Our new rack server runs on two power supplies that share the load, so that one can be changed while the server keeps running.
We need that supply: a 500 W hot-plug module that slides into a bay at the rear. We will buy 300,000 a year.

1. Output: 12 V at 42 A, plus 12 V standby at 1 A. Input: 100 to 240 V, 50 to 60 Hz, by an IEC 60320 C14 inlet at the rear.
2. Full output through a mains gap of 10 ms.
3. The bay is 68.5 mm wide and 41 mm high. With the unit home, the bay's mouth is 198.5 mm from the end of its card edge. Nothing may stand more than 30 mm out of the mouth.
4. The bay's socket takes a card edge 1.6 mm thick, 54 mm wide and 13.5 mm long, with its underside 4 mm above the bay's floor and its middle 32 mm from the bay's right wall.
5. Seen from the rear, a key 1.5 mm wide fills the bay's top left corner down to 36 mm above the floor. It ends 40 mm from the card's end.
6. The right wall has a retaining window, 35 to 39 mm above the floor and 12 mm long. Its rear edge is 192 mm from the card's end.
7. One hand swaps the unit without tools. Release takes 3 to 15 N. The grip bears a 100 N pull, for a socket that sticks.
8. The unit must not release while its cord is plugged in. Our cord's plug body is 18 mm wide and 28 mm high.
9. The unit draws its own cooling air from inside the server and blows it out at the rear, at most 20 K warmer.
10. Safety to IEC 62368-1, for server rooms.
11. Mass at most 0.9 kg.
12. Factory cost at most 35 US dollars.

The designer's answer:

## What the bay and the load ask for

All positions are in mm: x from the latch side, y from the air inlet toward the handle, z from the floor.

- **Heat.** I budget 58 W of loss at 100 V and full load, still to be tested. At 3.2 l/s the air warms by 58 / (1.2 × 1005 × 0.0032) = 15 K. The 20 K limit would need 2.4 l/s.
- **Mains current.** (516 + 58) W / 100 V = 5.7 A, within the inlet's 10 A.
- **Mains gap.** If the converter works down to 325 V, 270 µF at 400 V gives ½ × 270 µF × (400² − 325²) = 7.3 J. That is 14 ms if the output stages draw 540 W, or 11 ms with the capacitor 20% low. A gap that starts at the trough of the 100 Hz ripple finds 540 / (4π × 50) = 0.86 J less, which leaves 9.3 ms: the capacitor must grow, or the converter work lower.
- **Pull.** 100 N at the grip is 50 N on each side, and 20 N on each of five board screws if they share it evenly.

## A 40 mm fan in a 41 mm bay

A 40 mm fan between two 0.8 mm sheets needs 41.6 mm, so it cannot sit inside a closed case. I make the case 38.5 high and cut both floor and cover away at the fan, which then stands from z = 0.2 to 40.2. Tape closes the top and brings the height to 40.4. A 40° ramp on the cover leads the bay's roof over the step.

## Layout choices

| Choice | Taken | Alternative | Why it loses |
|---|---|---|---|
| Current path | Mains at the rear, output parts next to the card | Output stage mid-case | 42 A would cross more of the board |
| Bulk capacitor, 22 × 45 | Lying | Standing | Only 31.8 is clear above the board |
| Shell | Two steel pressings | Extruded aluminium tube | Every opening would be a further operation, against the cost aim |
| Sheet | 0.8 | 1.2 | Adds about 0.12 kg and leaves almost nothing under 0.9 kg |
| Retention | One spring leaf with its catch | Sliding bolt and coil spring | More pieces to make and fit |
| Grip | Screwed to ears of two walls | Screwed to the rear panel | The pull would bend a thin panel full of air openings |

## Air and the hot parts

Air enters through 16 windows, about 1,250 mm² in all, which gives 2.6 m/s at 3.2 l/s. The fan is 28 deep and rated at 400 Pa, because the case is densely packed.

Five power devices lose 9 + 7 + 2 + 1.5 + 1.5 = 21 W. They are screwed to one extruded sink, 66 long, whose fins face the far wall. That lane is free of tall parts from the sink to the fan. The sink has about 150 cm² of surface.

## Releasing with the thumb, but not with the cord in

The latch is a 0.8 stainless leaf riveted inside the side wall. Its level plate carries the catch, which stands 2.5 out of the case and so at least 2.0 into the bay's wall. The thumb pushes a tab toward the handle. After 3.8 of travel at the panel, the plate meets the end of its slot, with the catch about 0.6 inside the case.

I estimate 6 to 9 N at the tab. At 9 N the leaf's weakest section, across its rear rivet hole and 75 from the thumb, sees 9 × 75 / ((13.1 − 2.6) × 0.8² / 6) = 600 MPa. Half-hard 304 yields at 760 MPa; annealed 304 would take a set. Under a harder push the plate bears on the slot's end and its tail on the wall, so the leaf is spared. The hole's edge sees more, so its life over many releases is still to be tested.

A finger bent down from the arm stands 0.3 from the side of an 18 mm plug body. The plug stops it long before the catch is clear.

## Keeping 400 V away from the steel

Soldered leads end 1.8 above the floor, and the boost choke stands 1.5 under the roof. Both gaps are too small to leave bare, so 0.25 polycarbonate film lines the floor, the roof and both walls. The inlet's earth has its own lead and M4 screw on the base.

## Closing the case with two screws

The board's front corner reaches over the cover's flange, so the cover is lowered 4 to the latch side, pushed in and then slid 3 toward the handle. Three claws of the floor then hold its flange by 2.5 each, and a hook goes under the far wall's lip. Two M3 screws lock it, in collars drawn from the base's own sheet.

## Pieces, materials and processes

| Piece | Material | Process | What it asks of the shape |
|---|---|---|---|
| Base, cover | Galvanised steel DX51D, 0.8 | Progressive die | One thickness, inner radius 0.8, reliefs at bends, webs of 1.2 in the air inlet |
| Latch | Stainless 304, half-hard | Progressive die, tumbled | All features from one strip |
| Release tab | PC-ABS V0 | Injection moulding | 1° draft; a slide for the studded face |
| Handle | PA6-GF30 V0 | Injection moulding | Cored pockets, 1° draft |
| Liners | PC V0 film | Steel-rule die | Plain outlines |
| Labels | PET film | Steel-rule die | Plain outlines |
| Heat sink | Aluminium 6063-T6 | Extruded, sawn, drilled, tapped | One section, fins of 1 |
| Boards | FR4, 1.6 | Etched, reflow and wave soldered | Bevelled card edge; surface-mount parts under the main board |

At 300,000 a year the dies and moulds pay for themselves. The fan guard is pierced in the base's panel, which saves a separate guard.

**Bought:** fan, grommets, inlet, lamp, screws, rivets, standoffs, wound parts, capacitors and semiconductors, in standard sizes.

## Order of assembly

1. Stick the far liner into the base and set the standoffs. Fit the grommets, the handle, the fan and the floor liner.
2. Screw the power devices to the sink. Solder sink, control board, wound parts and capacitors into the main board.
3. Lower the board, slide it 8 toward the far wall under the lip, and screw it down.
4. Snap in the inlet, fix the earth lug, fit the lamp, and lay the fan's and lamp's leads in silicone.
5. Rivet the latch into the cover, stick in the liners and push on the tab.
6. Lower the cover beside its place, push it in, slide it home and drive its two screws. Add the tape and the cover's labels.

## Check against the brief

| Need | Verdict |
|---|---|
| 1 Output and input | To be tested, also with two units sharing the load; the sharing circuit is not drawn yet |
| 2 Gap of 10 ms | Missed on paper: 9.3 ms with a low capacitor at the ripple's trough; to be tested once changed |
| 3 Bay and projection | Met: 68.1 of 68.5 wide over the side label (catch aside), 40.4 of 41 high, 26.8 of 30 out of the mouth |
| 4 Card edge | Met: 1.6 × 54 × 13.5, underside at 4, middle 31.7 to 32.1 from the right wall within the bay's play |
| 5 Key | Met: at least 0.3 clear sideways, 0.4 in height and 3.5 in length |
| 6 Window | Met: the catch's back is at 191.6, with 0.4 of play, and its height 36.4 to 37.2, or up to 37.8 with the bay's play, within 35 to 39 |
| 7 One hand, no tools | Met: the thumb pushes the tab toward the grip that the same hand holds |
| 7 Release force | To be tested; 6 to 9 N estimated |
| 7 Pull of 100 N | To be tested; about 40 MPa in the handle's bar and 13 MPa in the ears, but the floor's bending under the short inner wall must be worked out before release |
| 8 Cord interlock | Met for a square-sided 18 × 28 plug body; open for other corners |
| 9 Air 20 K warmer | To be tested; 15 K at 3.2 l/s |
| 10 Safety | To be tested |
| 11 Mass | To be tested; about 0.75 kg estimated |
| 12 Cost | Not costed: parts and work have yet to be priced against 35 US dollars; two-screw closing, the pierced guard, the one-piece latch and standard bought parts serve it |

Weak spots:

- A slim plug body with deep chamfers can let the finger pass, so the interlock depends on the cord. The finger overlaps the body's top corner by 5.8: the buyer must tell us that corner's shape, or the finger must reach lower.
- Plug bodies wider than 18.6 foul the finger.
- The fan's frame is part of the case's skin, and only tape closes the gap above it. Both need a flame class for IEC 62368-1, not yet specified.
- The output rectifiers, which are not drawn, sit under the board without a sink of their own, so their loss and heat path must be worked out and their temperature needs an early test.
- The cover's screws hold in only 1.8 of thread.

design.py (build123d, millimetres) builds the pieces and their assembly, and ends with product, the parts list, where each made piece names the folder of its shop programs. Its other words: bodies: what moves as one, the first standing still; joins: how the copies of a body hold; joints: a tree, each at 0 in the pose drawn; stops: copies that meet at the end of a range; cables: drawn only; order: each copy with the way it comes from, and how far; show: about six seconds of the product at work; part_of: the larger machine; limbs: a latch, tab or flap that bends as part of its piece; yearly: how many are made in a year; spec: the ratings, loads, sizes and flows of such a product; tools: tool points with their payload. Part 1 of 2:

FILE: design.py
"""500 W hot-plug server power supply. x runs across, y from the grille to the handle, z up."""
from math import cos, radians, sin

from build123d import *


SUB, ON_BASE, HANGING = Mode.SUBTRACT, (Align.CENTER, Align.CENTER, Align.MIN), (Align.CENTER, Align.CENTER, Align.MAX)

# Case
WIDTH, LENGTH, HEIGHT = 68, 185, 38.5
T, R = 0.8, 0.8  # sheet, inside radius of its bends
RO, RELIEF, PLAY = R + T, 1, 0.3
ROOF, FAR, PANEL = HEIGHT - T, WIDTH - T, LENGTH - T  # inner faces
SLIDE = 3  # the cover slides this far toward the handle to lock
NOTCH_Y, NOTCH_L, FLANGE_X, FLANGE_END = (9, 82, 152), 10, 3.2, 178
FLOOR_X, CLAW_W, CLAW_ANGLE, CLAW_RUN = FLANGE_X + PLAY, 8, 35, 1.1  # the floor's claws lie over the cover's flange
HOOK_Y, HOOK_W, LIP_X, LIP_END = 43, 5, 60, 152  # the cover's hook under the far wall's lip
KEY_X, KEY_Y, KEY_Z = 66.2, 30, 35  # the step that keys the case in its bay
GRILLE_Z, WINDOW, WINDOW_PITCH, WINDOW_MID = 6.4, (13.6, 5.8), (14.8, 7), (32.6, 22.3)
GRILLE_RIVETS, LATCH_RIVETS = [(4.5, 15), (4.5, 30)], [(122, 29.3), (132, 29.3)]
RIVET_SINK, SCREW_SINK, EAR_SINK = (3.6, 2.6, 90), (5.2, 3.2, 120), (4.4, 2.7, 120)  # mouth, hole, cone
TOP_SCREW, SIDE_SCREW = (63.2, 147.2), (180.2, 32.8)
PAD_AT, PAD = (176.6, 16.2), (4.2, 15.4, 0.7)  # the dent beside the inlet
CUT_X, CUT_Y, RAMP_X, RAMP_Y, RAMP_ANGLE = 26.2, 154.8, (27.2, 63.5), 151.9, 40
STANDOFFS, EARTH_AT = [(8, 20), (62, 30.5), (61, 138.5), (7.5, 162.5), (37.5, 91.5)], (20.4, 158)
STANDOFF_D, STANDOFF_SINK, WASHER, COLLAR_H = 5.8, (4.8, 4.2, 90), 0.4, 1
EARTH_STANDOFF_D, EARTH_SINK, EARTH_WASHER, LUG_L, LUG_H = 7, (6, 5.4, 90), 0.5, 6, 6

# Fan end
FAN_X, FAN_Z, FAN, FAN_DEPTH, FAN_HOLES, FAN_CORNER = 46.4, 20.2, 40, 28, 32, 4
SHOULDER, GROMMET_NECK, GROMMET_FRONT, GROMMET_BACK, SQUEEZE = 4.8, 5.8, 1.2, 1, 0.2
FAN_Y, GROMMET_STACK, GUARD_HUB = PANEL - GROMMET_BACK, GROMMET_FRONT + T + GROMMET_BACK, 21.6
GUARD_WINDOW = [(7.5, 17.8), (-7.5, 17.8), (-11.2, 15), (-11.2, 10.6), (-8, 4.2), (0, 0), (3.6, 9.3), (10, 12.4), (11.2, 15)]
HANDLE_Z, HANDLE_W, HANDLE_OUT, HANDLE_H, ROOT_W, ROOT_H = 18.8, 43.2, 26.8, 5, 6, 12.6
EAR_X, EAR_H, EAR_L, EAR_SCREW = FAN_X - HANDLE_W / 2, 8, 8, 4.7
INLET_X, INLET_Z, INLET_CUT = 12.6, 16.1, (19.8, 27.2)
SILL_END, SNUG = INLET_X + 3.8, 0.1
INLET_FACE, INLET_DEPTH, PIN_TAIL, EARTH_TAIL = 3, 17, 4.5, 5.5
LED_AT, LED_HOLE = (20, 34.8), 4.4

# Latch
CATCH_Y, CATCH_OUT, LATCH_Z, LATCH_X = (169, 178.5), 2.5, 36.4, 11.6
LEAF_Y, LEAF_Z, PLATE_Y, STEP_Y = 117, 22.5, (160, 167), 187.6
FLEX_Y, FLEX_ANGLE, SLOT_X, SLOT_Z = 134, 4.3, 15.4, LATCH_Z - 0.5
TAIL_Y = FLEX_Y + 0.5  # under a hard thumb the plate's tail meets the wall and spares the leaf
ARM_Z = LATCH_Z - 2 * RO
ARM_X, BLOCKER_Y, BLOCKER_Z = 4.1, (195.5, 200.5), 24.3
TAB_X, TAB_Y, TAB_L, TAB_W, SOCKET_W, SOCKET_L, BARB = 9.2, 201.5, 10.3, 9.2, 4.8, 7.5, 0.3

# Boards
BOARD_Z, BOARD_T, BOARD_X, BOARD_END = 4, 1.6, (3.5, 66.5), 153.5
DECK = BOARD_Z + BOARD_T
CARD_X, CARD_L, BEVEL = (4.6, 58.6), 13.5, 1.1
FINGER_X, FINGER_PITCH, FINGER_COUNT, FINGER_ROOT, RETURN_PAD, POWER_PAD = 7.2, 1.27, 11, -5, (22.2, 37.5), (38.1, 55)
CONTROL_AT, CONTROL_SIZE, HEADER_RISE = (4.4, 66, 6.4), (54, 24), 4
FILM, LABEL = 0.25, 0.1
OVERALL_H = FAN_Z + FAN / 2 + 2 * LABEL

SINK_AT, SINK_L, SPINE, SINK_THREAD, DEVICE_Z = (52, 98), 66, 3.5, 5.2, 15.5
FIN_T, FIN_L, FIN_PITCH, FIN_COUNT, SCREW_GAP, OVERHANG = 1, 9, 3.4, 4, 3.6, 7  # so many fins above the screws, and as many below
SINK_FOOT, FOOT_H = (2, 5.5), 3.5  # set back from the devices' lands, for creepage
SINK_PIN_X, SINK_PIN_Y, SINK_PIN_HOLE = sum(SINK_FOOT) / 2, (-22, 0, 22), 1.4
DEVICE_Y = (-27.5, -16.5, -5.5, 5.5, 22)  # low side, high side, boost switch, boost diode, bridge
DEVICE_TAB, BRIDGE_T = 2.7, 3.5
LEAD_PLAY, LEAD_OUT, BULK_D, BULK_L, BED, LINE_RING, RING_LIFT = 0.3, 1.4, 22, 45, 0.5, 21, 0.6
MAIN_CORE, STANDBY_CORE, BOBBIN_BASE = (32, 22, 25), (17, 6, 16), 2  # PQ32/25 and EE16, each raised on its bobbin's base
PQ_ROW, PQ_PINS = 15.25, (-13.97, -8.89, -3.81, 3.81, 8.89, 13.97)  # the twelve-pin PQ32 bobbin
LEADS = {  # diameter, and places in the order of their numbers; a third figure is that lead's own diameter
    "Fuse": (0.8, [(0, 0), (5, 0)]),
    "Line choke": (1, [(-3.5, 7.5), (3.5, 7.5), (3.5, -7.5), (-3.5, -7.5)]),
    "Boost choke": (1, [(5, 10.5), (-5, -10.5)]),
    "Resonant choke": (1, [(4, -3), (-7, -3)]),
    "Output choke": (2, [(12, 2), (12, 6), (-12, 2), (-12, 6)]),
    "Main transformer": (1.8, [*[(x, PQ_ROW, 1) for x in PQ_PINS[3:5]], *[(x, -PQ_ROW) for x in PQ_PINS]]),
    "Standby transformer": (0.7, [(1.5, 6.5), (6.5, 6.5), (-3.5, 6.5), (-7, 6.5), (-5, -6.5), (6, -6.5)]),
    "Bulk capacitor": (1.2, [(5, 1.5), (-5, 1.5)]),
    "Output capacitor": (0.6, [(0, 2.5), (0, -2.5)]),
    "Bridge": (1.1, [(-2.6, 7.62 - 5.08 * i) for i in range(4)]),
    "Switch": (0.9, [(-2.6, 2.54), (-6.4, 0), (-2.6, -2.54)]),
    "Boost diode": (0.9, [(-2.6, 2.54), (-2.6, -2.54)]),
    "Sink pin": (1.5, [(0, 0)]),
    "Header": (0.7, [(0, 2.54 * i) for i in range(19) if i not in (6, 9)]),  # two pins left out for creepage
}
ON_FACE = [(SINK_AT[0], SINK_AT[1] + y, 0) for y in DEVICE_Y]
PLACES = {  # x, y, turn
    "Fuse": [(17, 149.3, 0)],
    "Line choke": [(29.5, 143, 0), (48.5, 143, 0)],
    "Boost choke": [(27.5, 122.5, 90)],
    "Resonant choke": [(38, 75, 90)],
    "Output choke": [(49.5, 8, 0)],
    "Main transformer": [(40, 47, 0)],
    "Standby transformer": [(13, 51, 0)],
    "Bulk capacitor": [(20.5, 110, 0)],
    "Output capacitor": [(9 + 10.5 * i, 9, 0) for i in range(3)],
    "Bridge": ON_FACE[4:],
    "Switch": ON_FACE[:3],
    "Boost diode": ON_FACE[3:4],
    "Sink pin": [(SINK_AT[0] + SINK_PIN_X, SINK_AT[1] + y, 0) for y in SINK_PIN_Y],
    "Header": [(8.3, 70, 0)],
}
MAINS_PLUG, FAN_PLUG, LED_PLUG = (9.6, 150.8), (6.5, 40), (6.5, 28.8)  # pin 1 of each; the others follow toward the grille
MAINS_PLUG_H, SIGNAL_PLUG_H = 22.2, 6  # as mated
BULK_BED, CHOKE_BED, FAN_SLEEVE, LED_SLEEVE = DECK + BULK_D + 2 * BED, DECK + RING_LIFT + LINE_RING + BED, 3.6, 3  # the sleeved leads lie on these beds
HEADER_HOLES = [(PLACES["Header"][0][1] + y - CONTROL_AT[1], DECK + HEADER_RISE - CONTROL_AT[2]) for _, y in LEADS["Header"][1]]
UP, DOWN, NEAR, AWAY, FRONT, BACK = (0, 0, 1), (0, 0, -1), (-1, 0, 0), (1, 0, 0), (0, -1, 0), (0, 1, 0)


def span(u0, u1, v0, v1, radius=0, mode=Mode.ADD):
    """A rectangle between its limits, in the open sketch."""
    with Locations(((u0 + u1) / 2, (v0 + v1) / 2)):
        RectangleRounded(u1 - u0, v1 - v0, radius, mode=mode) if radius else Rectangle(u1 - u0, v1 - v0, mode=mode)


def block(x0, x1, y0, y1, z0, z1, mode=Mode.ADD):
    """A box between its limits, in the open part."""
    with Locations((x0, y0, z0)):
        Box(x1 - x0, y1 - y0, z1 - z0, align=Align.MIN, mode=mode)


def round_off(sketch, radius, *corners):
    fillet([sketch.vertices().sort_by_distance(corner)[0] for corner in corners], radius)


def bend(a, b, start, end, t=T, r=R):
    """A bend about the line a-b, from one direction round to the other."""
    a, b, start, end = Vector(a), Vector(b), Vector(start), Vector(end)
    section = Face(Wire.make_polygon([a + start * r, b + start * r, b + start * (r + t), a + start * (r + t)]))
    add(Solid.revolve(section, start.get_angle(end), Axis(a, start.cross(end))))


def countersink(face, places, mouth, hole, cone):
    with Locations(face), Locations(*places):
        CounterSinkHole(hole / 2, mouth / 2, T, cone)


def pins(name):
    """x, y and diameter of each lead."""
    d, places = LEADS[name]
    return [(*place, d)[:3] for place in places]


def leads(name, top):
    for x, y, d in pins(name):
        with Locations((x, y, -BOARD_T - LEAD_OUT)):
            Cylinder(d / 2, BOARD_T + LEAD_OUT + top, align=ON_BASE)


def collar(face, place):
    """An extruded collar behind the sheet, tapped M3."""
    with Locations(face), Locations(place):
        Cylinder((3 + T) / 2, T + COLLAR_H, align=HANGING)
        Hole(1.5, T + COLLAR_H)


def on_board(name):
    return [Location((x, y, DECK), (0, 0, turn)) for x, y, turn in PLACES[name]]


def near_face(x):
    """Looks toward -x; places on it are (y, -z)."""
    return Plane((x, 0, 0), x_dir=BACK, z_dir=NEAR)


def make_cover():
    """Top, latch-side wall and grille."""
    hook_x, grille_x = FAR - PLAY, T + 0.04 + RO
    with BuildPart() as cover:
        with BuildSketch(Plane.XY.offset(ROOF)) as top:
            Polygon((RO, RO), (KEY_X - RO, RO), (KEY_X - RO, KEY_Y), (WIDTH, KEY_Y), (WIDTH, CUT_Y), (RAMP_X[1] + RELIEF, CUT_Y), (RAMP_X[1] + RELIEF, RAMP_Y - 0.4), (CUT_X, RAMP_Y - 0.4),
                    (CUT_X, PANEL - PLAY), (SLOT_X - PLAY, PANEL - PLAY), (SLOT_X - PLAY, LENGTH), (RO, LENGTH), align=None)
            span(*RAMP_X, RAMP_Y - 1, RAMP_Y)
            span(0, RO + 0.6, *CATCH_Y, mode=SUB)
            span(hook_x - RO - 0.4, WIDTH, HOOK_Y - RELIEF, HOOK_Y + HOOK_W + SLIDE + RELIEF, mode=SUB)
            span(hook_x - RO - 1, hook_x - RO, HOOK_Y, HOOK_Y + HOOK_W)
            round_off(top, 0.8, (WIDTH, KEY_Y), (WIDTH, CUT_Y), (CUT_X, PANEL))
        extrude(amount=T)
        # side wall, with the catch's slot and a notched flange underneath
        for y0, y1 in ((RO, CATCH_Y[0]), (CATCH_Y[1], LENGTH)):
            bend((RO, y0, HEIGHT - RO), (RO, y1, HEIGHT - RO), UP, NEAR)
        with BuildSketch(Plane.YZ):
            span(0, LENGTH, RO, HEIGHT - RO)
            span(FLANGE_END + RELIEF, LENGTH, 0, RO + 1, 0.5)
            span(*CATCH_Y, SLOT_Z, HEIGHT, mode=SUB)
            span(2, 7.5, BOARD_Z - 0.4, BOARD_Z + 0.6, 0.4, SUB)
        extrude(amount=T)
        for y0, y1 in zip((0, *(y + NOTCH_L for y in NOTCH_Y)), (*NOTCH_Y, FLANGE_END)):
            bend((RO, y0, RO), (RO, y1, RO), NEAR, DOWN)
            block(RO, FLANGE_X, y0, y1, 0, T)
        for x, mode in ((T, Mode.ADD), (0, SUB)):
            with BuildSketch(Plane.YZ.offset(x)), Locations(PAD_AT):
                RectangleRounded(PAD[0] + 2 * PAD[2], PAD[1] + 2 * PAD[2], 0.6 + PAD[2])
            extrude(amount=PAD[2], taper=45, mode=mode)
        # grille, and its flange that is riveted to the wall
        bend((grille_x, RO, HEIGHT - RO), (KEY_X - RO, RO, HEIGHT - RO), UP, FRONT)
        with BuildSketch(Plane.XZ) as grille:
            Polygon((grille_x, GRILLE_Z), (WIDTH, GRILLE_Z), (WIDTH, KEY_Z), (KEY_X, KEY_Z), (KEY_X, HEIGHT - RO), (grille_x, HEIGHT - RO), align=None)
            round_off(grille, 0.8, (WIDTH, GRILLE_Z), (WIDTH, KEY_Z))
            span(CARD_X[1] + 3, BOARD_X[1], DECK + 2 * SNUG, GRILLE_Z + 1, 0.4)  # a foot that holds the card down, clear of its copper
            with Locations(WINDOW_MID), GridLocations(*WINDOW_PITCH, 4, 4):
                RectangleRounded(*WINDOW, 0.8, mode=SUB)
        extrude(amount=-T)
        bend((grille_x, RO, GRILLE_Z), (grille_x, RO, 33.5), FRONT, NEAR)
        with BuildSketch(Plane.YZ.offset(grille_x - RO)):
            span(RO, 8.5, GRILLE_Z, 33.5)
            with Locations(*GRILLE_RIVETS):
                Circle(RIVET_SINK[1] / 2, mode=SUB)
        extrude(amount=T)
        # side of the key step
        bend((KEY_X - RO, RO + RELIEF, HEIGHT - RO), (KEY_X - RO, KEY_Y - RELIEF, HEIGHT - RO), UP, AWAY)
        block(KEY_X - T, KEY_X, RO + RELIEF, KEY_Y - RELIEF, KEY_Z - PLAY, HEIGHT - RO)
        # hook on the far edge
        bend((hook_x - RO, HOOK_Y, HEIGHT - RO), (hook_x - RO, HOOK_Y + HOOK_W, HEIGHT - RO), UP, AWAY)
        with BuildSketch(Plane.YZ.offset(hook_x - T)):
            span(HOOK_Y, HOOK_Y + HOOK_W, 33, HEIGHT - RO)
            span(HOOK_Y, HOOK_Y + HOOK_W + SLIDE, 33, ROOF - RO + PLAY)
        extrude(amount=T)
        # ramp that leads the bay's roof over the fan
        slope = Vector(DOWN).rotate(Axis.X, RAMP_ANGLE)
        bend((RAMP_X[0], RAMP_Y, HEIGHT + R), (RAMP_X[1], RAMP_Y, HEIGHT + R), DOWN, slope)
        with Locations(Location((0, RAMP_Y, HEIGHT + R), (RAMP_ANGLE, 0, 0))):
            block(*RAMP_X, 0, (OVERALL_H - HEIGHT - R - R * slope.Z) / slope.Y, -RO, -R)
        countersink(Plane.XY.offset(HEIGHT), [TOP_SCREW], *SCREW_SINK)
        countersink(near_face(0), [(SIDE_SCREW[0], -SIDE_SCREW[1])], *SCREW_SINK)
        countersink(near_face(0), [(y, -z) for y, z in GRILLE_RIVETS + LATCH_RIVETS], *RIVET_SINK)
    return cover.part


def make_base():
    """Floor, far wall, inner wall and fan-end panel. Both walls run on as the handle's ears, so that its pull passes the panel by."""
    wall_end, wall_top, edge = LENGTH - RO, 38, WIDTH - RO
    ear_z0, ear_z1, inlet_top = HANDLE_Z - EAR_H / 2, HANDLE_Z + EAR_H / 2, INLET_Z + INLET_CUT[1] / 2
    fan_x0, fan_z0, fan_z1 = FAN_X - FAN / 2, FAN_Z - FAN / 2, FAN_Z + FAN / 2
    claw_x, claw_y = FLOOR_X + 2.2, [y - SLIDE + 0.5 for y in NOTCH_Y]
    inner_x, inner_y, sill_x = EAR_X - R, CUT_Y + 8, T + SNUG
    with BuildPart() as base:
        with BuildSketch() as floor:
            Polygon((FLOOR_X, RO), (edge, RO), (edge, wall_end), (65, wall_end), (65, CUT_Y), (inner_x, CUT_Y), (inner_x, wall_end),
                    (sill_x, wall_end), (sill_x, FLANGE_END + RELIEF), (FLOOR_X, FLANGE_END + RELIEF), align=None)
            round_off(floor, 3, (inner_x, CUT_Y))
            for y in claw_y:
                span(0, claw_x + 0.4, y - RELIEF, y + CLAW_W + RELIEF, mode=SUB)
                span(claw_x, claw_x + 1, y, y + CLAW_W)
        extrude(amount=T)
        for places, sink in ((STANDOFFS, STANDOFF_SINK), ([EARTH_AT], EARTH_SINK)):
            countersink(Plane((0, 0, 0), x_dir=AWAY, z_dir=DOWN), [(x, -y) for x, y in places], *sink)
        slope = Vector(DOWN).rotate(Axis.Y, CLAW_ANGLE)
        along = Vector(NEAR).rotate(Axis.Y, CLAW_ANGLE)
        for y in claw_y:
            first, width = Vector(claw_x, y, RO), Vector(0, CLAW_W, 0)
            second = first + slope * (R + RO) + along * CLAW_RUN
            bend(first, first + width, DOWN, slope)
            with Locations(Location(first, (0, CLAW_ANGLE, 0))):
                block(-CLAW_RUN, 0, 0, CLAW_W, -RO, -R)
            bend(second, second + width, -slope, UP)
            block(RO, second.X, y, y + CLAW_W, second.Z + R, second.Z + RO)
        # lip under the card edge
        bend((FLOOR_X, RO, RO), (edge - RELIEF, RO, RO), DOWN, FRONT)
        with BuildSketch(Plane.XZ):
            span(FLOOR_X, edge - RELIEF, RO, BOARD_Z)
            span(6.4, CARD_X[1] + 1, BOARD_Z - 1, BOARD_Z + 1, 0.5, SUB)
        extrude(amount=-T)
        # sill that the inlet's lower barb snaps behind; its post closes the cut-out, sets the panel's height and leans on the cover's wall
        bend((sill_x, wall_end, RO), (SILL_END, wall_end, RO), DOWN, BACK)
        block(sill_x, SILL_END, PANEL, LENGTH, RO, inlet_top - INLET_CUT[1])
        block(sill_x, INLET_X - INLET_CUT[0] / 2, PANEL, LENGTH, RO, inlet_top - SNUG)
        # inner wall, folded up from under the fan
        bend((inner_x, inner_y, RO), (inner_x, wall_end, RO), DOWN, AWAY)
        with BuildSketch(Plane.YZ.offset(EAR_X)) as inner:
            Polygon((inner_y, RO), (wall_end, RO), (wall_end, RO + RELIEF), (PANEL - 0.2, RO + RELIEF), (PANEL - 0.2, 30), (PANEL - 6, 30), (inner_y, 8), align=None)
            span(wall_end, LENGTH + EAR_L, ear_z0, ear_z1)
            round_off(inner, 1.5, (LENGTH + EAR_L, ear_z0), (LENGTH + EAR_L, ear_z1))
        extrude(amount=T)
        # far wall
        bend((edge, RO, RO), (edge, wall_end, RO), DOWN, AWAY)
        with BuildSketch(Plane.YZ.offset(FAR)) as wall:
            span(T + PLAY, wall_end, RO, ROOF - RO)
            span(0, KEY_Y, KEY_Z, HEIGHT, mode=SUB)
            span(CUT_Y + 1, wall_end, 30, wall_top)
            span(wall_end - 2.5, wall_end - 1, wall_top - 1.2, wall_top, mode=SUB)
            span(wall_end, PANEL - 0.2, RO + RELIEF, ear_z0)
            span(wall_end, LENGTH + EAR_L, ear_z0, ear_z1)
            round_off(wall, 1.5, (LENGTH + EAR_L, ear_z0), (LENGTH + EAR_L, ear_z1))
        extrude(amount=T)
        for y0, y1 in ((STANDOFFS[1][1] + 3.5, HOOK_Y - SLIDE - 0.5), (HOOK_Y + HOOK_W + PLAY, LIP_END)):
            bend((edge, y0, ROOF - RO), (edge, y1, ROOF - RO), AWAY, UP)
            block(LIP_X, edge, y0, y1, ROOF - T, ROOF)
        with BuildSketch(Plane.XY.offset(ROOF)), Locations(STANDOFFS[2]):  # way in for a board screw
            span(-5, 3.5, -3.5, 3.5, 1)
        extrude(amount=-T, mode=SUB)
        # panel
        bend((edge, wall_end, ear_z1 + RELIEF), (edge, wall_end, wall_top), AWAY, BACK)
        with BuildSketch(Plane.XZ.offset(-LENGTH)):
            span(fan_x0, edge, fan_z0, fan_z1, FAN_CORNER)
            span(FAN_X, edge, RO + RELIEF, wall_top)
            span(T + RO, FAN_X, T + 0.1, HEIGHT)
            span(0, SLOT_X, SLOT_Z, HEIGHT, mode=SUB)
            span(0, SILL_END + RELIEF, 0, inlet_top, mode=SUB)
            with Locations((INLET_X, INLET_Z)):
                Rectangle(*INLET_CUT, mode=SUB)
            with Locations(LED_AT):
                Circle(LED_HOLE / 2, mode=SUB)
            with Locations((FAN_X, FAN_Z)):
                with PolarLocations(0, 4):
                    add(guard_window(), mode=SUB)
                with GridLocations(FAN_HOLES, FAN_HOLES, 2, 2):  # seat of a 40 mm fan
                    Circle(GROMMET_NECK / 2, mode=SUB)
            span(fan_x0, EAR_X + ROOT_W, HANDLE_Z - ROOT_H / 2, HANDLE_Z + ROOT_H / 2)
            span(INLET_X, EAR_X + T + PLAY, ear_z0 - SNUG, ear_z1 + SNUG, mode=SUB)
            span(edge - EAR_L - 0.8, WIDTH, ear_z0 - RELIEF, ear_z1 + RELIEF, mode=SUB)
        extrude(amount=T)
        bend((T + RO, wall_end, inlet_top), (T + RO, wall_end, SLOT_Z), BACK, NEAR)
        block(T, 2 * T, SIDE_SCREW[0] - 4, wall_end, inlet_top, SLOT_Z)
        collar(Plane.XY.offset(ROOF), TOP_SCREW)
        collar(near_face(T), (SIDE_SCREW[0], -SIDE_SCREW[1]))
        countersink(near_face(EAR_X), [(LENGTH + EAR_SCREW, -HANDLE_Z)], *EAR_SINK)
        countersink(Plane.YZ.offset(WIDTH), [(LENGTH + EAR_SCREW, HANDLE_Z)], *EAR_SINK)
    return base.part


def guard_window():
    with BuildSketch() as window:
        Polygon(*GUARD_WINDOW, align=None)
        Circle(GUARD_HUB / 2, mode=SUB)
        fillet(window.vertices(), 0.8)
    return window.sketch

def make_latch():
    """A leaf that presses on the side wall; its level plate carries the catch, the arm and the finger that a plugged-in cord blocks."""
    root, arm_y = T + RO, STEP_Y + R + RO
    with BuildPart() as latch:
        with BuildSketch(Plane.YZ.offset(T)) as leaf:  # tapered for an even stress
            Polygon((LEAF_Y, LEAF_Z), (FLEX_Y, LEAF_Z), (PLATE_Y[1], 25), (PLATE_Y[1], LATCH_Z - R), (LEAF_Y, LATCH_Z - R), align=None)
            round_off(leaf, 1.5, (LEAF_Y, LEAF_Z), (LEAF_Y, LATCH_Z), (PLATE_Y[1], 25))
            with Locations(*LATCH_RIVETS):
                Circle(RIVET_SINK[1] / 2, mode=SUB)
        extrude(amount=T)
        bend((root, PLATE_Y[0], LATCH_Z - R), (root, PLATE_Y[1], LATCH_Z - R), NEAR, UP)
        with BuildSketch(Plane.XY.offset(LATCH_Z)) as plate:
            Polygon((root, TAIL_Y), (5, TAIL_Y), (LATCH_X, PLATE_Y[1]), (LATCH_X, STEP_Y), (root, STEP_Y), (root, CATCH_Y[1] - 0.4), (-CATCH_OUT, CATCH_Y[1] - 0.4),
                    (-CATCH_OUT, CATCH_Y[1] - 1.6), (0.6, CATCH_Y[0] + 0.6), (root, CATCH_Y[0] - 1), align=None)
            round_off(plate, 0.5, (-CATCH_OUT, CATCH_Y[1]), (root, CATCH_Y[1]), (root, TAIL_Y), (5, TAIL_Y))
        extrude(amount=T)
        bend((root, STEP_Y, LATCH_Z - R), (LATCH_X, STEP_Y, LATCH_Z - R), UP, BACK)
        block(root, LATCH_X, STEP_Y + R, STEP_Y + RO, ARM_Z + RO, LATCH_Z - R)
        bend((root, arm_y, ARM_Z + RO), (LATCH_X, arm_y, ARM_Z + RO), FRONT, DOWN)
        with BuildSketch(Plane.XY.offset(ARM_Z)) as arm:
            span(root, LATCH_X, arm_y, arm_y + 1.5)
            span(ARM_X, TAB_X + SOCKET_W / 2, arm_y, TAB_Y)
            span(TAB_X - SOCKET_W / 2, TAB_X + SOCKET_W / 2, TAB_Y, TAB_Y + SOCKET_L - 0.5)
            chamfer(arm.vertices().group_by(Axis.Y)[-1], 0.6)
            with Locations((TAB_X, TAB_Y + 3)):  # barbs that bite into the tab
                Trapezoid(SOCKET_W + 2 * BARB, 2.5, 75, align=(Align.CENTER, Align.MIN))
        extrude(amount=T)
        bend((ARM_X, BLOCKER_Y[0], ARM_Z - R), (ARM_X, BLOCKER_Y[1], ARM_Z - R), UP, NEAR)
        with BuildSketch(Plane.YZ.offset(ARM_X - RO)) as finger:
            span(*BLOCKER_Y, BLOCKER_Z, ARM_Z - R)
            fillet(finger.vertices().group_by(Axis.Y)[0], 1.5)
        extrude(amount=T)
    return latch.part


def make_release_tab():
    """z runs from the socket's mouth toward the handle; the studded face looks along +x."""
    face = TAB_W / 2
    with BuildPart() as tab:
        with BuildSketch():
            Polygon((-face, -2.2), (face - 2, -2.2), (face - 1.1, -3), (face, -3), (face, 3), (face - 1.1, 3), (face - 2, 2.2), (-face, 2.2), align=None)
        extrude(amount=TAB_L, taper=1)
        fillet(tab.edges().group_by(Axis.Z)[-1].sort_by(Axis.X)[0], 1.5)
        with BuildSketch():
            span(-3, 2, 1, 3)
        extrude(amount=6.5, taper=1)
        with Locations((face - 0.4, 0, TAB_L / 2)), Locations(Plane.YZ), GridLocations(2, 1.6, 3, 6):
            Cone(0.55, 0.3, 0.75, align=ON_BASE)
        with BuildSketch():  # socket with crush ribs
            Rectangle(SOCKET_W + 0.5, T + 0.6)
        extrude(amount=SOCKET_L, taper=1, mode=SUB)
        with GridLocations(2.4, T + 0.72, 2, 2):
            Cylinder(0.4, SOCKET_L, align=ON_BASE)
        with GridLocations(SOCKET_W + 0.72, 1, 2, 1):
            Cylinder(0.4, SOCKET_L, align=ON_BASE)
    return tab.part


def make_handle():
    """A loop with cored arms and bar; its roots take the ears in recesses."""
    side, arm, bar, root_l = HANDLE_W / 2, 5, 5.5, 9.5
    with BuildPart() as handle:
        with BuildSketch():
            Polygon((-side, 1), (1 - side, 0), (side - 1, 0), (side, 1), (side, HANDLE_OUT - 2.5), (side - 2.5, HANDLE_OUT), (2.5 - side, HANDLE_OUT), (-side, HANDLE_OUT - 2.5), align=None)
            Polygon((ROOT_W - side, 0), (side - ROOT_W, 0), (side - ROOT_W, root_l), (side - arm, root_l + 3), (side - arm, HANDLE_OUT - bar - 2), (side - arm - 2, HANDLE_OUT - bar),
                    (arm + 2 - side, HANDLE_OUT - bar), (arm - side, HANDLE_OUT - bar - 2), (arm - side, root_l + 3), (ROOT_W - side, root_l), align=None, mode=SUB)
        extrude(amount=ROOT_H / 2, taper=1)
        with BuildSketch(Plane.YZ):
            Polygon((root_l + 3, HANDLE_H / 2), (HANDLE_OUT, HANDLE_H / 2), (HANDLE_OUT, ROOT_H), (root_l - 1, ROOT_H), (root_l - 1, ROOT_H / 2), align=None)
        extrude(amount=side, both=True, mode=SUB)
        with BuildSketch(Plane.XY.offset(0.8)):
            with Locations((0, HANDLE_OUT - bar / 2)), GridLocations(11.6, 1, 3, 1):
                RectangleRounded(10.7, bar - 3, 0.5)
            with Locations((0, 15.8)), GridLocations(HANDLE_W - arm, 1, 2, 1):
                RectangleRounded(arm - 3, 12.4, 0.5)
        extrude(amount=ROOT_H / 2, taper=-1, mode=SUB)
        with BuildSketch(Plane.XY.offset(2.8)), Locations((0, 5)), GridLocations(HANDLE_W - ROOT_W - 0.6, 1, 2, 1):
            RectangleRounded(2.2, 6.6, 0.5)
        extrude(amount=ROOT_H, taper=-1, mode=SUB)
        fillet([edge for z in (0.8, 2.8) for edge in handle.edges().filter_by(Plane.XY).filter_by_position(Axis.Z, z - 0.01, z + 0.01)], 0.4)
        mirror(about=Plane.XY)
        with GridLocations(HANDLE_W, 1, 2, 1):
            block(-T, T, 0, EAR_L + PLAY, -EAR_H / 2 - PLAY, EAR_H / 2 + PLAY, SUB)
        with Locations((0, EAR_SCREW, 0)):
            Cylinder(1, HANDLE_W, rotation=(0, 90, 0), mode=SUB)
        with GridLocations(HANDLE_W - 2 * T, 1, 2, 1):  # lead-in between the ears
            Box(1.2, 1.2, EAR_H + 2 * PLAY, rotation=(0, 0, 45), mode=SUB)
    return handle.part


def make_floor_liner():
    with BuildPart() as liner:
        with BuildSketch():
            span(FLOOR_X, WIDTH - RO, 4, BOARD_END + 1)
            for y in NOTCH_Y[1:]:
                span(0, FLOOR_X + 3, y - SLIDE - 1, y + CLAW_W - 1, mode=SUB)
            with Locations(*STANDOFFS[1:3], STANDOFFS[4]):
                Circle(STANDOFF_D / 2 + 0.3, mode=SUB)
            span(0, STANDOFFS[0][0] + 3.2, 0, STANDOFFS[0][1] + 3.2, mode=SUB)
        extrude(amount=FILM)
    return liner.part


def film(width, length, corner, thickness):
    with BuildPart() as sheet:
        with BuildSketch():
            RectangleRounded(width, length, corner)
        extrude(amount=thickness)
    return sheet.part


def make_roof_liner():
    return film(57, 135, 1, FILM)


def make_near_liner():
    return film(100, 33, 1, FILM)


def make_far_liner():
    return film(150, 30, 1, FILM)


def make_rating_label():
    return film(51.5, 112, 1.5, LABEL)


def make_side_label():
    return film(21, 6.5, 0.5, LABEL)


def make_hub_label():
    with BuildPart() as label:
        Cylinder(GUARD_HUB / 2 - 0.5, LABEL, align=ON_BASE)
    return label.part


def make_main_board():
    x0, x1 = BOARD_X
    with BuildPart() as board:
        with BuildSketch() as outline:
            Polygon((T + 0.4, 0), (CARD_X[0], 0), (CARD_X[0], -CARD_L), (CARD_X[1], -CARD_L), (CARD_X[1], 0), (x1, 0), (x1, BOARD_END), (12, BOARD_END), (12, 166.5), (x0, 166.5), (x0, 7), (T + 0.4, 7), align=None)
            round_off(outline, 1.5, (CARD_X[0], -CARD_L), (CARD_X[1], -CARD_L))
            round_off(outline, 1, (CARD_X[0], 0), (CARD_X[1], 0), (12, BOARD_END), (x0, 7))
            with Locations(*STANDOFFS):
                Circle(1.6, mode=SUB)
            for name, places in PLACES.items():
                for u, v, d in pins(name):
                    with Locations(*[Location((x, y), turn) for x, y, turn in places]), Locations((u, v)):
                        Circle((d + LEAD_PLAY) / 2, mode=SUB)
        extrude(amount=BOARD_T)
        with BuildSketch(Plane.YZ):
            for z, way in ((0, 1), (BOARD_T, -1)):
                Polygon((-CARD_L, z), (BEVEL - CARD_L, z), (-CARD_L, z + way * 0.4), align=None)
        extrude(amount=WIDTH, dir=AWAY, mode=SUB)
    return board.part


def make_control_board():
    with BuildPart() as board:
        Box(*CONTROL_SIZE, BOARD_T, align=Align.MIN)
        with Locations(*HEADER_HOLES):
            Hole((LEADS["Header"][0] + LEAD_PLAY) / 2)
    return board.part


def sink_section():
    """A spine for the devices at x = 0, thicker along their screws. Its level fins form ducts with the far wall; the top two also reach over the devices."""
    fins = sorted(DEVICE_Z + way * ((SCREW_GAP + FIN_T) / 2 + i * FIN_PITCH) for way in (-1, 1) for i in range(FIN_COUNT))
    with BuildSketch() as section:
        span(0, SPINE, FOOT_H, fins[-1])
        span(*SINK_FOOT, 0, fins[1])
        span(0, SINK_THREAD, fins[FIN_COUNT - 1], fins[FIN_COUNT])
        for z in fins:
            span(-OVERHANG if z in fins[-2:] else SPINE, SPINE + FIN_L, z - FIN_T / 2, z + FIN_T / 2)
        fillet(section.vertices(), 0.4)
    return section.sketch


def make_heat_sink():
    with BuildPart() as sink:
        with BuildSketch(Plane.XZ):
            add(sink_section())
        extrude(amount=SINK_L / 2, both=True)
        with Locations(near_face(0)), Locations(*[(y, -DEVICE_Z) for y in DEVICE_Y]):
            Hole(1.5, SINK_THREAD)
        with Locations(*[(SINK_PIN_X, y, 0) for y in SINK_PIN_Y]):
            Cylinder(SINK_PIN_HOLE / 2, 5, align=ON_BASE, mode=SUB)
    return sink.part


# Bought parts

def make_fan_frame():
    """The outlet face lies at z = 0, the fan below it."""
    with BuildPart() as frame:
        with BuildSketch(Plane.XY.offset(-4), Plane.XY.offset(-FAN_DEPTH)):
            RectangleRounded(FAN, FAN, FAN_CORNER)
        extrude(amount=4)
        with BuildSketch():
            Circle(FAN / 2 - 0.1)
            with GridLocations(FAN_HOLES, FAN_HOLES, 2, 2):
                Circle(FAN_CORNER - 0.2)
        extrude(amount=-FAN_DEPTH)
        with BuildSketch():
            Circle(FAN / 2 - 1)
            span(-FAN / 2, -17.6, 9.5, 12.5)  # channel for the leads
            with GridLocations(FAN_HOLES, FAN_HOLES, 2, 2):
                Circle(1.7)
        extrude(amount=-FAN_DEPTH, mode=SUB)
        with BuildSketch(Plane.XY.offset(-1.2)), PolarLocations(14.5, 4, 20):
            Rectangle(9.6, 1.2)
        extrude(amount=-4)
        with BuildSketch():
            Circle(10.5)
        extrude(amount=-6)
        Hole(1.5, 6)
    return frame.part


def make_fan_rotor():
    with BuildPart() as rotor:
        with Locations((0, 0, 1 - FAN_DEPTH)):
            Cylinder(10.5, FAN_DEPTH - 7.5, align=ON_BASE)
            Cylinder(1.47, FAN_DEPTH - 2, align=ON_BASE)
        with BuildSketch(Plane.XY.offset(3 - FAN_DEPTH), mode=Mode.PRIVATE) as root:
            span(10, 18.3, -0.7, 0.7)
        with PolarLocations(0, 5):
            add(Solid.extrude_linear_with_rotation(root.sketch.face(), (0, 0, 0), (0, 0, 17), 60))
    return rotor.part


def make_fan_tape():
    flat, length, drop = FAN / 2 - FAN_CORNER, LENGTH - FAN_Y + FAN_DEPTH, 50
    with BuildPart() as tape:
        block(-flat, flat, 0, length, 0, 2 * LABEL)
        for way in (-1, 1):
            slope = Vector(UP).rotate(Axis.Y, way * drop)
            bend((way * flat, 0, -FAN_CORNER), (way * flat, length, -FAN_CORNER), UP, slope, 2 * LABEL, FAN_CORNER)
            with Locations(Location((way * flat, 0, -FAN_CORNER), (0, way * drop, 0))):
                block(*sorted((0, way * 0.3)), 0, length, FAN_CORNER, FAN_CORNER + 2 * LABEL)
    return tape.part


def make_grommet():
    """Drawn free: the screw's shoulder lets each flange be squeezed by about a sixth."""
    with BuildPart() as grommet:
        with BuildSketch(Plane.XZ) as section:
            span(SHOULDER / 2, 4, 0, GROMMET_FRONT + SQUEEZE)
            span(SHOULDER / 2, GROMMET_NECK / 2, -T, 0)
            span(SHOULDER / 2, 3.7, -T - GROMMET_BACK - SQUEEZE, -T)
            round_off(section, 0.5, (4, GROMMET_FRONT))
        revolve(axis=Axis.Z)
    return grommet.part


def make_inlet():
    """IEC 60320 C14, snap-in; the panel's face lies at z = 0, the earth side toward +x."""
    w, h = 16.3 / 2, 24.25 / 2
    with BuildPart() as inlet:
        with BuildSketch():
            span(-11.8, INLET_X - 0.1, -15, 15, 0.8)
        extrude(amount=INLET_FACE)
        with BuildSketch():
            RectangleRounded(INLET_CUT[0] - 0.2, INLET_CUT[1] - 0.2, 1)
        extrude(amount=-INLET_DEPTH)
        with BuildSketch(Plane.YZ):
            for y in (-INLET_CUT[1] / 2, INLET_CUT[1] / 2):
                Polygon((y * 0.98, -T - SNUG), (y * 1.06, -T - SNUG), (y * 0.98, -7), align=None)
        extrude(amount=3, both=True, dir=AWAY)
        with BuildSketch(Plane.XY.offset(INLET_FACE)) as recess:
            Polygon((-w, -h), (w - 4.6, -h), (w, 4.6 - h), (w, h - 4.6), (w - 4.6, h), (-w, h), align=None)
            fillet(recess.vertices(), 2)
        extrude(amount=-18, mode=SUB)
        with Locations((-2, 7, -INLET_DEPTH), (-2, -7, -INLET_DEPTH), (2, 0, -INLET_DEPTH)):
            Box(4, 2, 6, mode=SUB)
    return inlet.part


def inlet_pin(length, tail):
    with BuildPart() as pin:
        Box(4, 2, length + 2, align=ON_BASE)
        chamfer(pin.edges().group_by(Axis.Z)[-1], 0.5)
        block(-2, 2, -0.4, 0.4, -tail, 0)
    return pin.part


def make_inlet_pin():
    return inlet_pin(12, PIN_TAIL)


def make_earth_pin():
    return inlet_pin(15, EARTH_TAIL)


def make_led_holder():
    """Its four fingers snap behind the panel, and over the lamp's flange."""
    neck = LED_HOLE / 2 - 0.02
    with BuildPart() as holder:
        with BuildSketch(Plane.XZ):
            Polygon((1.52, 1), (1.52, -3), (1.92, -3), (1.92, -4), (1.55, -4), (1.9, -4.8), (neck, -4.8), (neck, -2.4), (neck + 0.4, -T), (neck, -T), (neck, 0), (2.8, 0), (2.8, 0.6), (2.4, 1), align=None)
        revolve(axis=Axis.Z)
        with PolarLocations(0, 2, 45, 180):
            block(-3, 3, -0.3, 0.3, -5, 0, SUB)
    return holder.part


def make_led():
    with BuildPart() as led:
        Cylinder(1.9, 1, align=ON_BASE)
        Cylinder(1.5, 5.2, align=ON_BASE)
        fillet(led.edges().sort_by(Axis.Z)[-1], 1.4)
        with GridLocations(2.5, 1, 2, 1):
            block(-0.25, 0.25, -0.25, 0.25, -4, 0)
    return led.part


def cross_recess(z, across):
    with Locations((0, 0, z)), PolarLocations(0, 2, angular_range=180):
        Box(across, 0.7, across * 0.8, mode=SUB)


def pan_screw(d, length, head, height, shoulder=None):
    with BuildPart() as screw:
        Cylinder(head / 2, height, align=ON_BASE)
        fillet(screw.edges().sort_by(Axis.Z)[-1], height * 0.55)
        Cylinder(d / 2, length, align=HANGING)
        if shoulder:
            Cylinder(SHOULDER / 2, shoulder, align=HANGING)
        cross_recess(height, head * 0.6)
    return screw.part


def flat_screw(d, length, mouth, hole, cone):
    """An undercut countersunk head, for thin sheet."""
    depth = (mouth - d) / 2 * cos(radians(cone / 2)) / sin(radians(cone / 2))
    with BuildPart() as screw:
        with BuildSketch(Plane.XZ):
            Polygon((0, 0), (0, -length), (d / 2, -length), (d / 2, -depth), (mouth / 2, 0), align=None)
        revolve(axis=Axis.Z)
        cross_recess(0, d * 0.8)
    return screw.part


def make_fan_screw():
    return pan_screw(4, 12, 6.8, 2.8, GROMMET_STACK)


def make_board_screw():
    return pan_screw(3, 5, 5.6, 2.4)


def make_earth_screw():
    return pan_screw(4, 5, 8, 3.1)


def make_device_screw():
    return pan_screw(3, 8, 5.6, 2.4)


def make_cover_screw():
    return flat_screw(3, 4, *SCREW_SINK)


def make_handle_screw():
    return flat_screw(2.5, 6, *EAR_SINK)


def make_rivet():
    """Countersunk and tubular, as set in two sheets."""
    with BuildPart() as rivet:
        with BuildSketch(Plane.XZ):
            Polygon((1.5, 0), (0.85, -0.6), (0.85, -2.1), (1.9, -2.1), (1.9, -2 * T), (1.25, -2 * T), (1.25, -0.55), (RIVET_SINK[0] / 2, 0), align=None)
        revolve(axis=Axis.Z)
    return rivet.part


def flared_standoff(d, body, sink):
    """Its spigot is flared into a countersink of the base."""
    flare, spigot = sink[0] / 2, sink[1] / 2
    with BuildPart() as standoff:
        with BuildSketch(Plane.XZ):
            Polygon((d / 2, 0), (flare, 0), (spigot, flare - spigot), (spigot, T), (body / 2, T), (body / 2, BOARD_Z), (d / 2, BOARD_Z), align=None)
        revolve(axis=Axis.Z)
    return standoff.part


def make_standoff():
    return flared_standoff(3, STANDOFF_D, STANDOFF_SINK)


def make_earth_standoff():
    return flared_standoff(4, EARTH_STANDOFF_D, EARTH_SINK)


def lock_washer(d, thickness, teeth=0):
    with BuildPart() as washer:
        Cylinder(d, thickness, align=ON_BASE)
        Hole(d / 2 + 0.1)
        if teeth:
            with PolarLocations(d, teeth):
                Box(1.4, 0.8, 2, mode=SUB)
    return washer.part


def make_spring_washer():  # curved when free, drawn as pressed flat
    return lock_washer(3, WASHER)


def make_toothed_washer():
    return lock_washer(3, WASHER, 8)


def make_earth_washer():
    return lock_washer(4, EARTH_WASHER, 8)


def make_earth_lug():
    with BuildPart() as lug:
        Cylinder(4, T, align=ON_BASE)
        block(-1.5, 1.5, 0, LUG_L - 1, 0, T)
        with Locations((0, LUG_L, 0)):
            Cylinder(1.5, LUG_H, align=ON_BASE)
        Hole(2.15)
    return lug.part


def make_sink_pin():
    with BuildPart() as pin:
        leads("Sink pin", 4)
    return pin.part


def power_package(name, width, depth, tab, bottom, top):
    """An insulated package with its back on x = 0."""
    with BuildPart() as device:
        block(-tab, 0, -width / 2, width / 2, bottom, top)
        if depth > tab:
            block(-depth, 0, -width / 2, width / 2, bottom, DEVICE_Z - 3.2)
        with Locations((0, 0, DEVICE_Z)):
            Cylinder(1.6, 2 * depth, rotation=(0, 90, 0), mode=SUB)
        leads(name, bottom + 0.5)
        for x, y in LEADS[name][1]:
            if x < -depth:  # a leg bent forward for creepage
                block(x, -depth, y - 0.3, y + 0.3, bottom, bottom + 0.5)
    return device.part


def make_switch():
    return power_package("Switch", 10.2, 4.7, DEVICE_TAB, 3, 19)


def make_boost_diode():
    return power_package("Boost diode", 10.2, 4.7, DEVICE_TAB, 3, 19)


def make_bridge():
    return power_package("Bridge", 22, BRIDGE_T, BRIDGE_T, 3.5, 22)


def make_fuse():
    """Stands on end, its upper lead bent down beside it."""
    (d, (_, (pitch, _))), top = LEADS["Fuse"], 23
    with BuildPart() as fuse:
        with Locations((0, 0, 0.5)):
            Cylinder(2.9, 21, align=ON_BASE)
        leads("Fuse", top)
        block(0, pitch, -0.3, 0.3, top - d, top)
    return fuse.part


def ring_choke(name, outer, inner, width, foot):
    """A wound ring on edge, on its foot."""
    with BuildPart() as choke:
        with Locations((0, 0, outer / 2 + RING_LIFT)):
            Cylinder(outer / 2, width, rotation=(0, 90, 0))
            Cylinder(inner / 2, width, rotation=(0, 90, 0), mode=SUB)
        fillet(choke.edges().filter_by(GeomType.CIRCLE), (outer - inner) / 5)
        Box(width, foot, 1.5, align=ON_BASE)
        leads(name, 1)
    return choke.part


def make_line_choke():
    return ring_choke("Line choke", LINE_RING, 7, 11, 19)


def make_boost_choke():
    return ring_choke("Boost choke", 30, 9, 16, 25)


def make_output_choke():
    ring, turn, wire, turns = 8, 3.7, 0.7, 30
    axis = ring + turn + wire + 0.7
    with BuildPart() as choke:
        with Locations(Location((0, 0, axis), (90, 0, 0))):
            Torus(ring, turn - 0.2)
            with PolarLocations(ring, turns):
                Cylinder(turn + wire, 2 * wire, rotation=(90, 0, 0))
        leads("Output choke", axis - 1)
        with GridLocations(23.6, 1, 2, 1):  # the strands' ends run down to the board
            block(-0.9, 0.9, 0.5, 6.5, axis - 3, axis - 1.2)
    return choke.part


def ferrite(name, depth, width, core, height):
    """A ferrite frame round its winding, raised on the insulating base of its bobbin."""
    with BuildPart() as part:
        Box(width - 2, depth, BOBBIN_BASE, align=ON_BASE)
        with Locations((0, 0, BOBBIN_BASE)):
            Box(width, core, height, align=ON_BASE)
        with BuildSketch(Plane.XY.offset(BOBBIN_BASE + height * 0.18)):
            RectangleRounded(width * 0.8, core + 5, width * 0.28)
        extrude(amount=height * 0.64)
        leads(name, 1)
    return part.part


def make_main_transformer():
    return ferrite("Main transformer", 34, *MAIN_CORE)


def make_standby_transformer():
    return ferrite("Standby transformer", 16, *STANDBY_CORE)


def make_resonant_choke():
    return ferrite("Resonant choke", 12, 20, 7, 18)


def silicone_saddle(d, length):
    with BuildPart() as bed:
        with BuildSketch(Plane.XZ):
            span(-7, 7, 0, 2)
            with Locations((0, d / 2 + BED)):
                Circle(d / 2, mode=SUB)
        extrude(amount=length / 2, both=True)
    return bed.part


def make_silicone_bed():
    return silicone_saddle(BULK_D, 15)


def make_silicone_bead():
    return silicone_saddle(LINE_RING, 5)

def make_bulk_capacitor():
    axis = BULK_D / 2 + BED
    with BuildPart() as can:
        with BuildSketch(Plane.XZ), Locations((0, axis)):
            Circle(BULK_D / 2)
        extrude(amount=BULK_L)
        fillet(can.edges().filter_by(GeomType.CIRCLE), 1)
        leads("Bulk capacitor", axis + 0.4)
        for x, y in LEADS["Bulk capacitor"][1]:
            block(x - 0.4, x + 0.4, 0, y, axis - 0.4, axis + 0.4)
    return can.part


def make_output_capacitor():
    with BuildPart() as can:
        Cylinder(5, 30, align=ON_BASE)
        fillet(can.edges().filter_by(GeomType.CIRCLE), 0.6)
        with Locations((0, 0, 2.5)):
            Torus(5.4, 0.9, mode=SUB)
        leads("Output capacitor", 1)
    return can.part


def make_header():
    d, places = LEADS["Header"]
    with BuildPart() as header:
        block(-1.25, 1.25, -1.27, places[-1][1] + 1.27, 0, 2.5)
        leads("Header", HEADER_RISE + d / 2 + 0.1)
        with Locations(*[(0, y, HEADER_RISE) for _, y in places]), Locations(near_face(0)):
            Cylinder(d / 2 - 0.03, 4.9, align=ON_BASE)
    return header.part


def on_panel(x, z, out=0):
    """Looks out of the fan-end panel; its x points to the latch side."""
    return Location(Plane((x, LENGTH + out, z), x_dir=NEAR, z_dir=BACK))


def on_wall(y, z, x=0):
    return Location(Plane((x, y, z), x_dir=BACK, z_dir=NEAR))


def on_far_side(y, z, x):
    return Location(Plane((x, y, z), x_dir=BACK, z_dir=AWAY))


FAN_CORNERS = [(FAN_X + i * FAN_HOLES / 2, FAN_Z + k * FAN_HOLES / 2) for i in (-1, 1) for k in (-1, 1)]
DEVICE_SEATS = [on_wall(y, DECK + DEVICE_Z, x - tab) for (x, y, _), tab in zip(ON_FACE, [DEVICE_TAB] * 4 + [BRIDGE_T])]

if __name__ == "__main__":
    grommet, fan_screw, board_screw, device_screw = make_grommet(), make_fan_screw(), make_board_screw(), make_device_screw()
    cover_screw, handle_screw, rivet, standoff, sink_pin = make_cover_screw(), make_handle_screw(), make_rivet(), make_standoff(), make_sink_pin()
    toothed_washer, earth_washer, spring_washer, bed, bead = make_toothed_washer(), make_earth_washer(), make_spring_washer(), make_silicone_bed(), make_silicone_bead()
    mains_pin, switch, line_choke, output_capacitor = make_inlet_pin(), make_switch(), make_line_choke(), make_output_capacitor()
    assembly = Compound(children=[
        Location() * make_base(),  # Base-1
        Location() * make_cover(),  # Cover-1
        Location() * make_latch(),  # Latch-1
        on_panel(TAB_X, ARM_Z + T / 2, TAB_Y - LENGTH) * make_release_tab(),  # Release tab-1
        Location((FAN_X, LENGTH, HANDLE_Z)) * make_handle(),  # Handle-1
        on_wall(LENGTH + EAR_SCREW, HANDLE_Z, EAR_X) * handle_screw,  # Handle screw-1
        on_far_side(LENGTH + EAR_SCREW, HANDLE_Z, WIDTH) * handle_screw,  # Handle screw-2
        Location((*TOP_SCREW, HEIGHT)) * cover_screw,  # Cover screw-1
        on_wall(*SIDE_SCREW) * cover_screw,  # Cover screw-2
        *[on_wall(y, z) * rivet for y, z in GRILLE_RIVETS + LATCH_RIVETS],  # Rivet
        on_panel(FAN_X, FAN_Z, FAN_Y - LENGTH) * make_fan_frame(),  # Fan frame-1
        on_panel(FAN_X, FAN_Z, FAN_Y - LENGTH) * make_fan_rotor(),  # Fan rotor-1
        *[on_panel(x, z) * grommet for x, z in FAN_CORNERS],  # Grommet
        *[on_panel(x, z, GROMMET_FRONT) * fan_screw for x, z in FAN_CORNERS],  # Fan screw
        Location((FAN_X, FAN_Y - FAN_DEPTH, FAN_Z + FAN / 2)) * make_fan_tape(),  # Fan tape-1
        on_panel(INLET_X, INLET_Z) * make_inlet(),  # Inlet-1
        *[on_panel(INLET_X + 2, INLET_Z + z, -INLET_DEPTH) * mains_pin for z in (7, -7)],  # Inlet pin
        on_panel(INLET_X - 2, INLET_Z, -INLET_DEPTH) * make_earth_pin(),  # Earth pin-1
        on_panel(*LED_AT) * make_led_holder(),  # LED holder-1
        on_panel(*LED_AT, -4) * make_led(),  # LED-1
        *[Location((x, y, 0)) * standoff for x, y in STANDOFFS],  # Standoff
        *[Location((x, y, DECK)) * toothed_washer for x, y in STANDOFFS],  # Toothed washer
        *[Location((x, y, DECK + WASHER)) * board_screw for x, y in STANDOFFS],  # Board screw
        Location((*EARTH_AT, 0)) * make_earth_standoff(),  # Earth standoff-1
        *[Location((*EARTH_AT, BOARD_Z + z)) * earth_washer for z in (0, EARTH_WASHER + T)],  # Earth washer
        Location((*EARTH_AT, BOARD_Z + EARTH_WASHER)) * make_earth_lug(),  # Earth lug-1
        Location((*EARTH_AT, BOARD_Z + 2 * EARTH_WASHER + T)) * make_earth_screw(),  # Earth screw-1
        Location((0, 0, T)) * make_floor_liner(),  # Floor liner-1
        Location((30.5, 81, ROOF - FILM)) * make_roof_liner(),  # Roof liner-1
        on_far_side(65, 19, T) * make_near_liner(),  # Near liner-1
        on_wall(78, 17.5, FAR) * make_far_liner(),  # Far liner-1
        Location((0, 0, BOARD_Z)) * make_main_board(),  # Main board-1
        Location(Plane(CONTROL_AT, x_dir=BACK, z_dir=AWAY)) * make_control_board(),  # Control board-1
        on_board("Header")[0] * make_header(),  # Header-1
        Location((*SINK_AT, DECK)) * make_heat_sink(),  # Heat sink-1
        *[place * sink_pin for place in on_board("Sink pin")],  # Sink pin
        *[place * switch for place in on_board("Switch")],  # MOSFET
        on_board("Boost diode")[0] * make_boost_diode(),  # Boost diode-1
        on_board("Bridge")[0] * make_bridge(),  # Bridge-1
        *[seat * spring_washer for seat in DEVICE_SEATS],  # Spring washer
        *[seat * Location((0, 0, WASHER)) * device_screw for seat in DEVICE_SEATS],  # Device screw
        on_board("Fuse")[0] * make_fuse(),  # Fuse-1
        *[place * line_choke for place in on_board("Line choke")],  # Line choke
        on_board("Boost choke")[0] * make_boost_choke(),  # Boost choke-1
        on_board("Resonant choke")[0] * make_resonant_choke(),  # Resonant choke-1
        on_board("Output choke")[0] * make_output_choke(),  # Output choke-1
        on_board("Main transformer")[0] * make_main_transformer(),  # Main transformer-1
        on_board("Standby transformer")[0] * make_standby_transformer(),  # Standby transformer-1
        on_board("Bulk capacitor")[0] * make_bulk_capacitor(),  # Bulk capacitor-1
        on_board("Bulk capacitor")[0] * Location((0, -BULK_L / 2, 0)) * bed,  # Silicone bed-1
        on_board("Bulk capacitor")[0] * Location((0, -BULK_L / 2, BULK_BED - DECK), (0, 180, 0)) * bed,  # Silicone bed-2
        *[place * Location((0, 0, CHOKE_BED - DECK), (0, 180, 90)) * bead for place in on_board("Line choke")],  # Silicone bead
        *[place * output_capacitor for place in on_board("Output capacitor")],  # Output capacitor
        Location((36.2, 77, HEIGHT)) * make_rating_label(),  # Rating label-1
        on_wall(56.8, 32.5) * make_side_label(),  # Side label-1
        on_panel(FAN_X, FAN_Z) * make_hub_label(),  # Hub label-1
    ])


def made(name, material, finish, **more):
    return {name: {"folder": name.lower().replace(" ", "_"), "material": material, "finish": finish, **more}}


def bought(name, what, finish, material, grams, **more):
    return {name: {"bought": what, "finish": finish, "material": material, "grams": grams, **more}}


def thread(d, pitch, start, end, male=True):
    return [{"male": male, "d": d, "pitch": pitch, "from": [0, 0, start], "to": [0, 0, end]}]


def copies(name, count, first=1):
    return [f"{name}-{i}" for i in range(first, first + count)]


def put(what, way, travel=45):
    return {"put": what if isinstance(what, list) else [what], "from": way, "travel": travel}


def cable(d, finish, *stops):
    return {"d": d, "finish": finish, "through": [["case", at, way] for at, way in stops]}


def sleeved(way, d, plug, wires):
    """A sleeve along its way, and its wires: each (colour, stops before the sleeve, pin of the plug)."""
    return [cable(d, "black plastic", *way), *[cable(1, f"{colour} plastic", *start, *way, ([plug[0], plug[1] - 2 * pin, DECK + SIGNAL_PLUG_H], DOWN)) for colour, start, pin in wires]]


def over_bulk(x, d):
    return [([x, PLACES["Bulk capacitor"][0][1] - share * BULK_L, BULK_BED + d / 2], FRONT) for share in (0.3, 0.7)]


FAN_WAY = [([FAN_X + 17.5, 154, FAN_Z + 11], [-1, -2, 0]), *[([x, y, CHOKE_BED + FAN_SLEEVE / 2], NEAR) for x, y, _ in PLACES["Line choke"][::-1]],
           ([14.5, 130, 33], FRONT), ([14.5, 114, 33], FRONT), *over_bulk(19.5, FAN_SLEEVE), ([12, 48, 28], [-1, -2, -1]), ([FAN_PLUG[0], FAN_PLUG[1] - 3, 19], DOWN)]
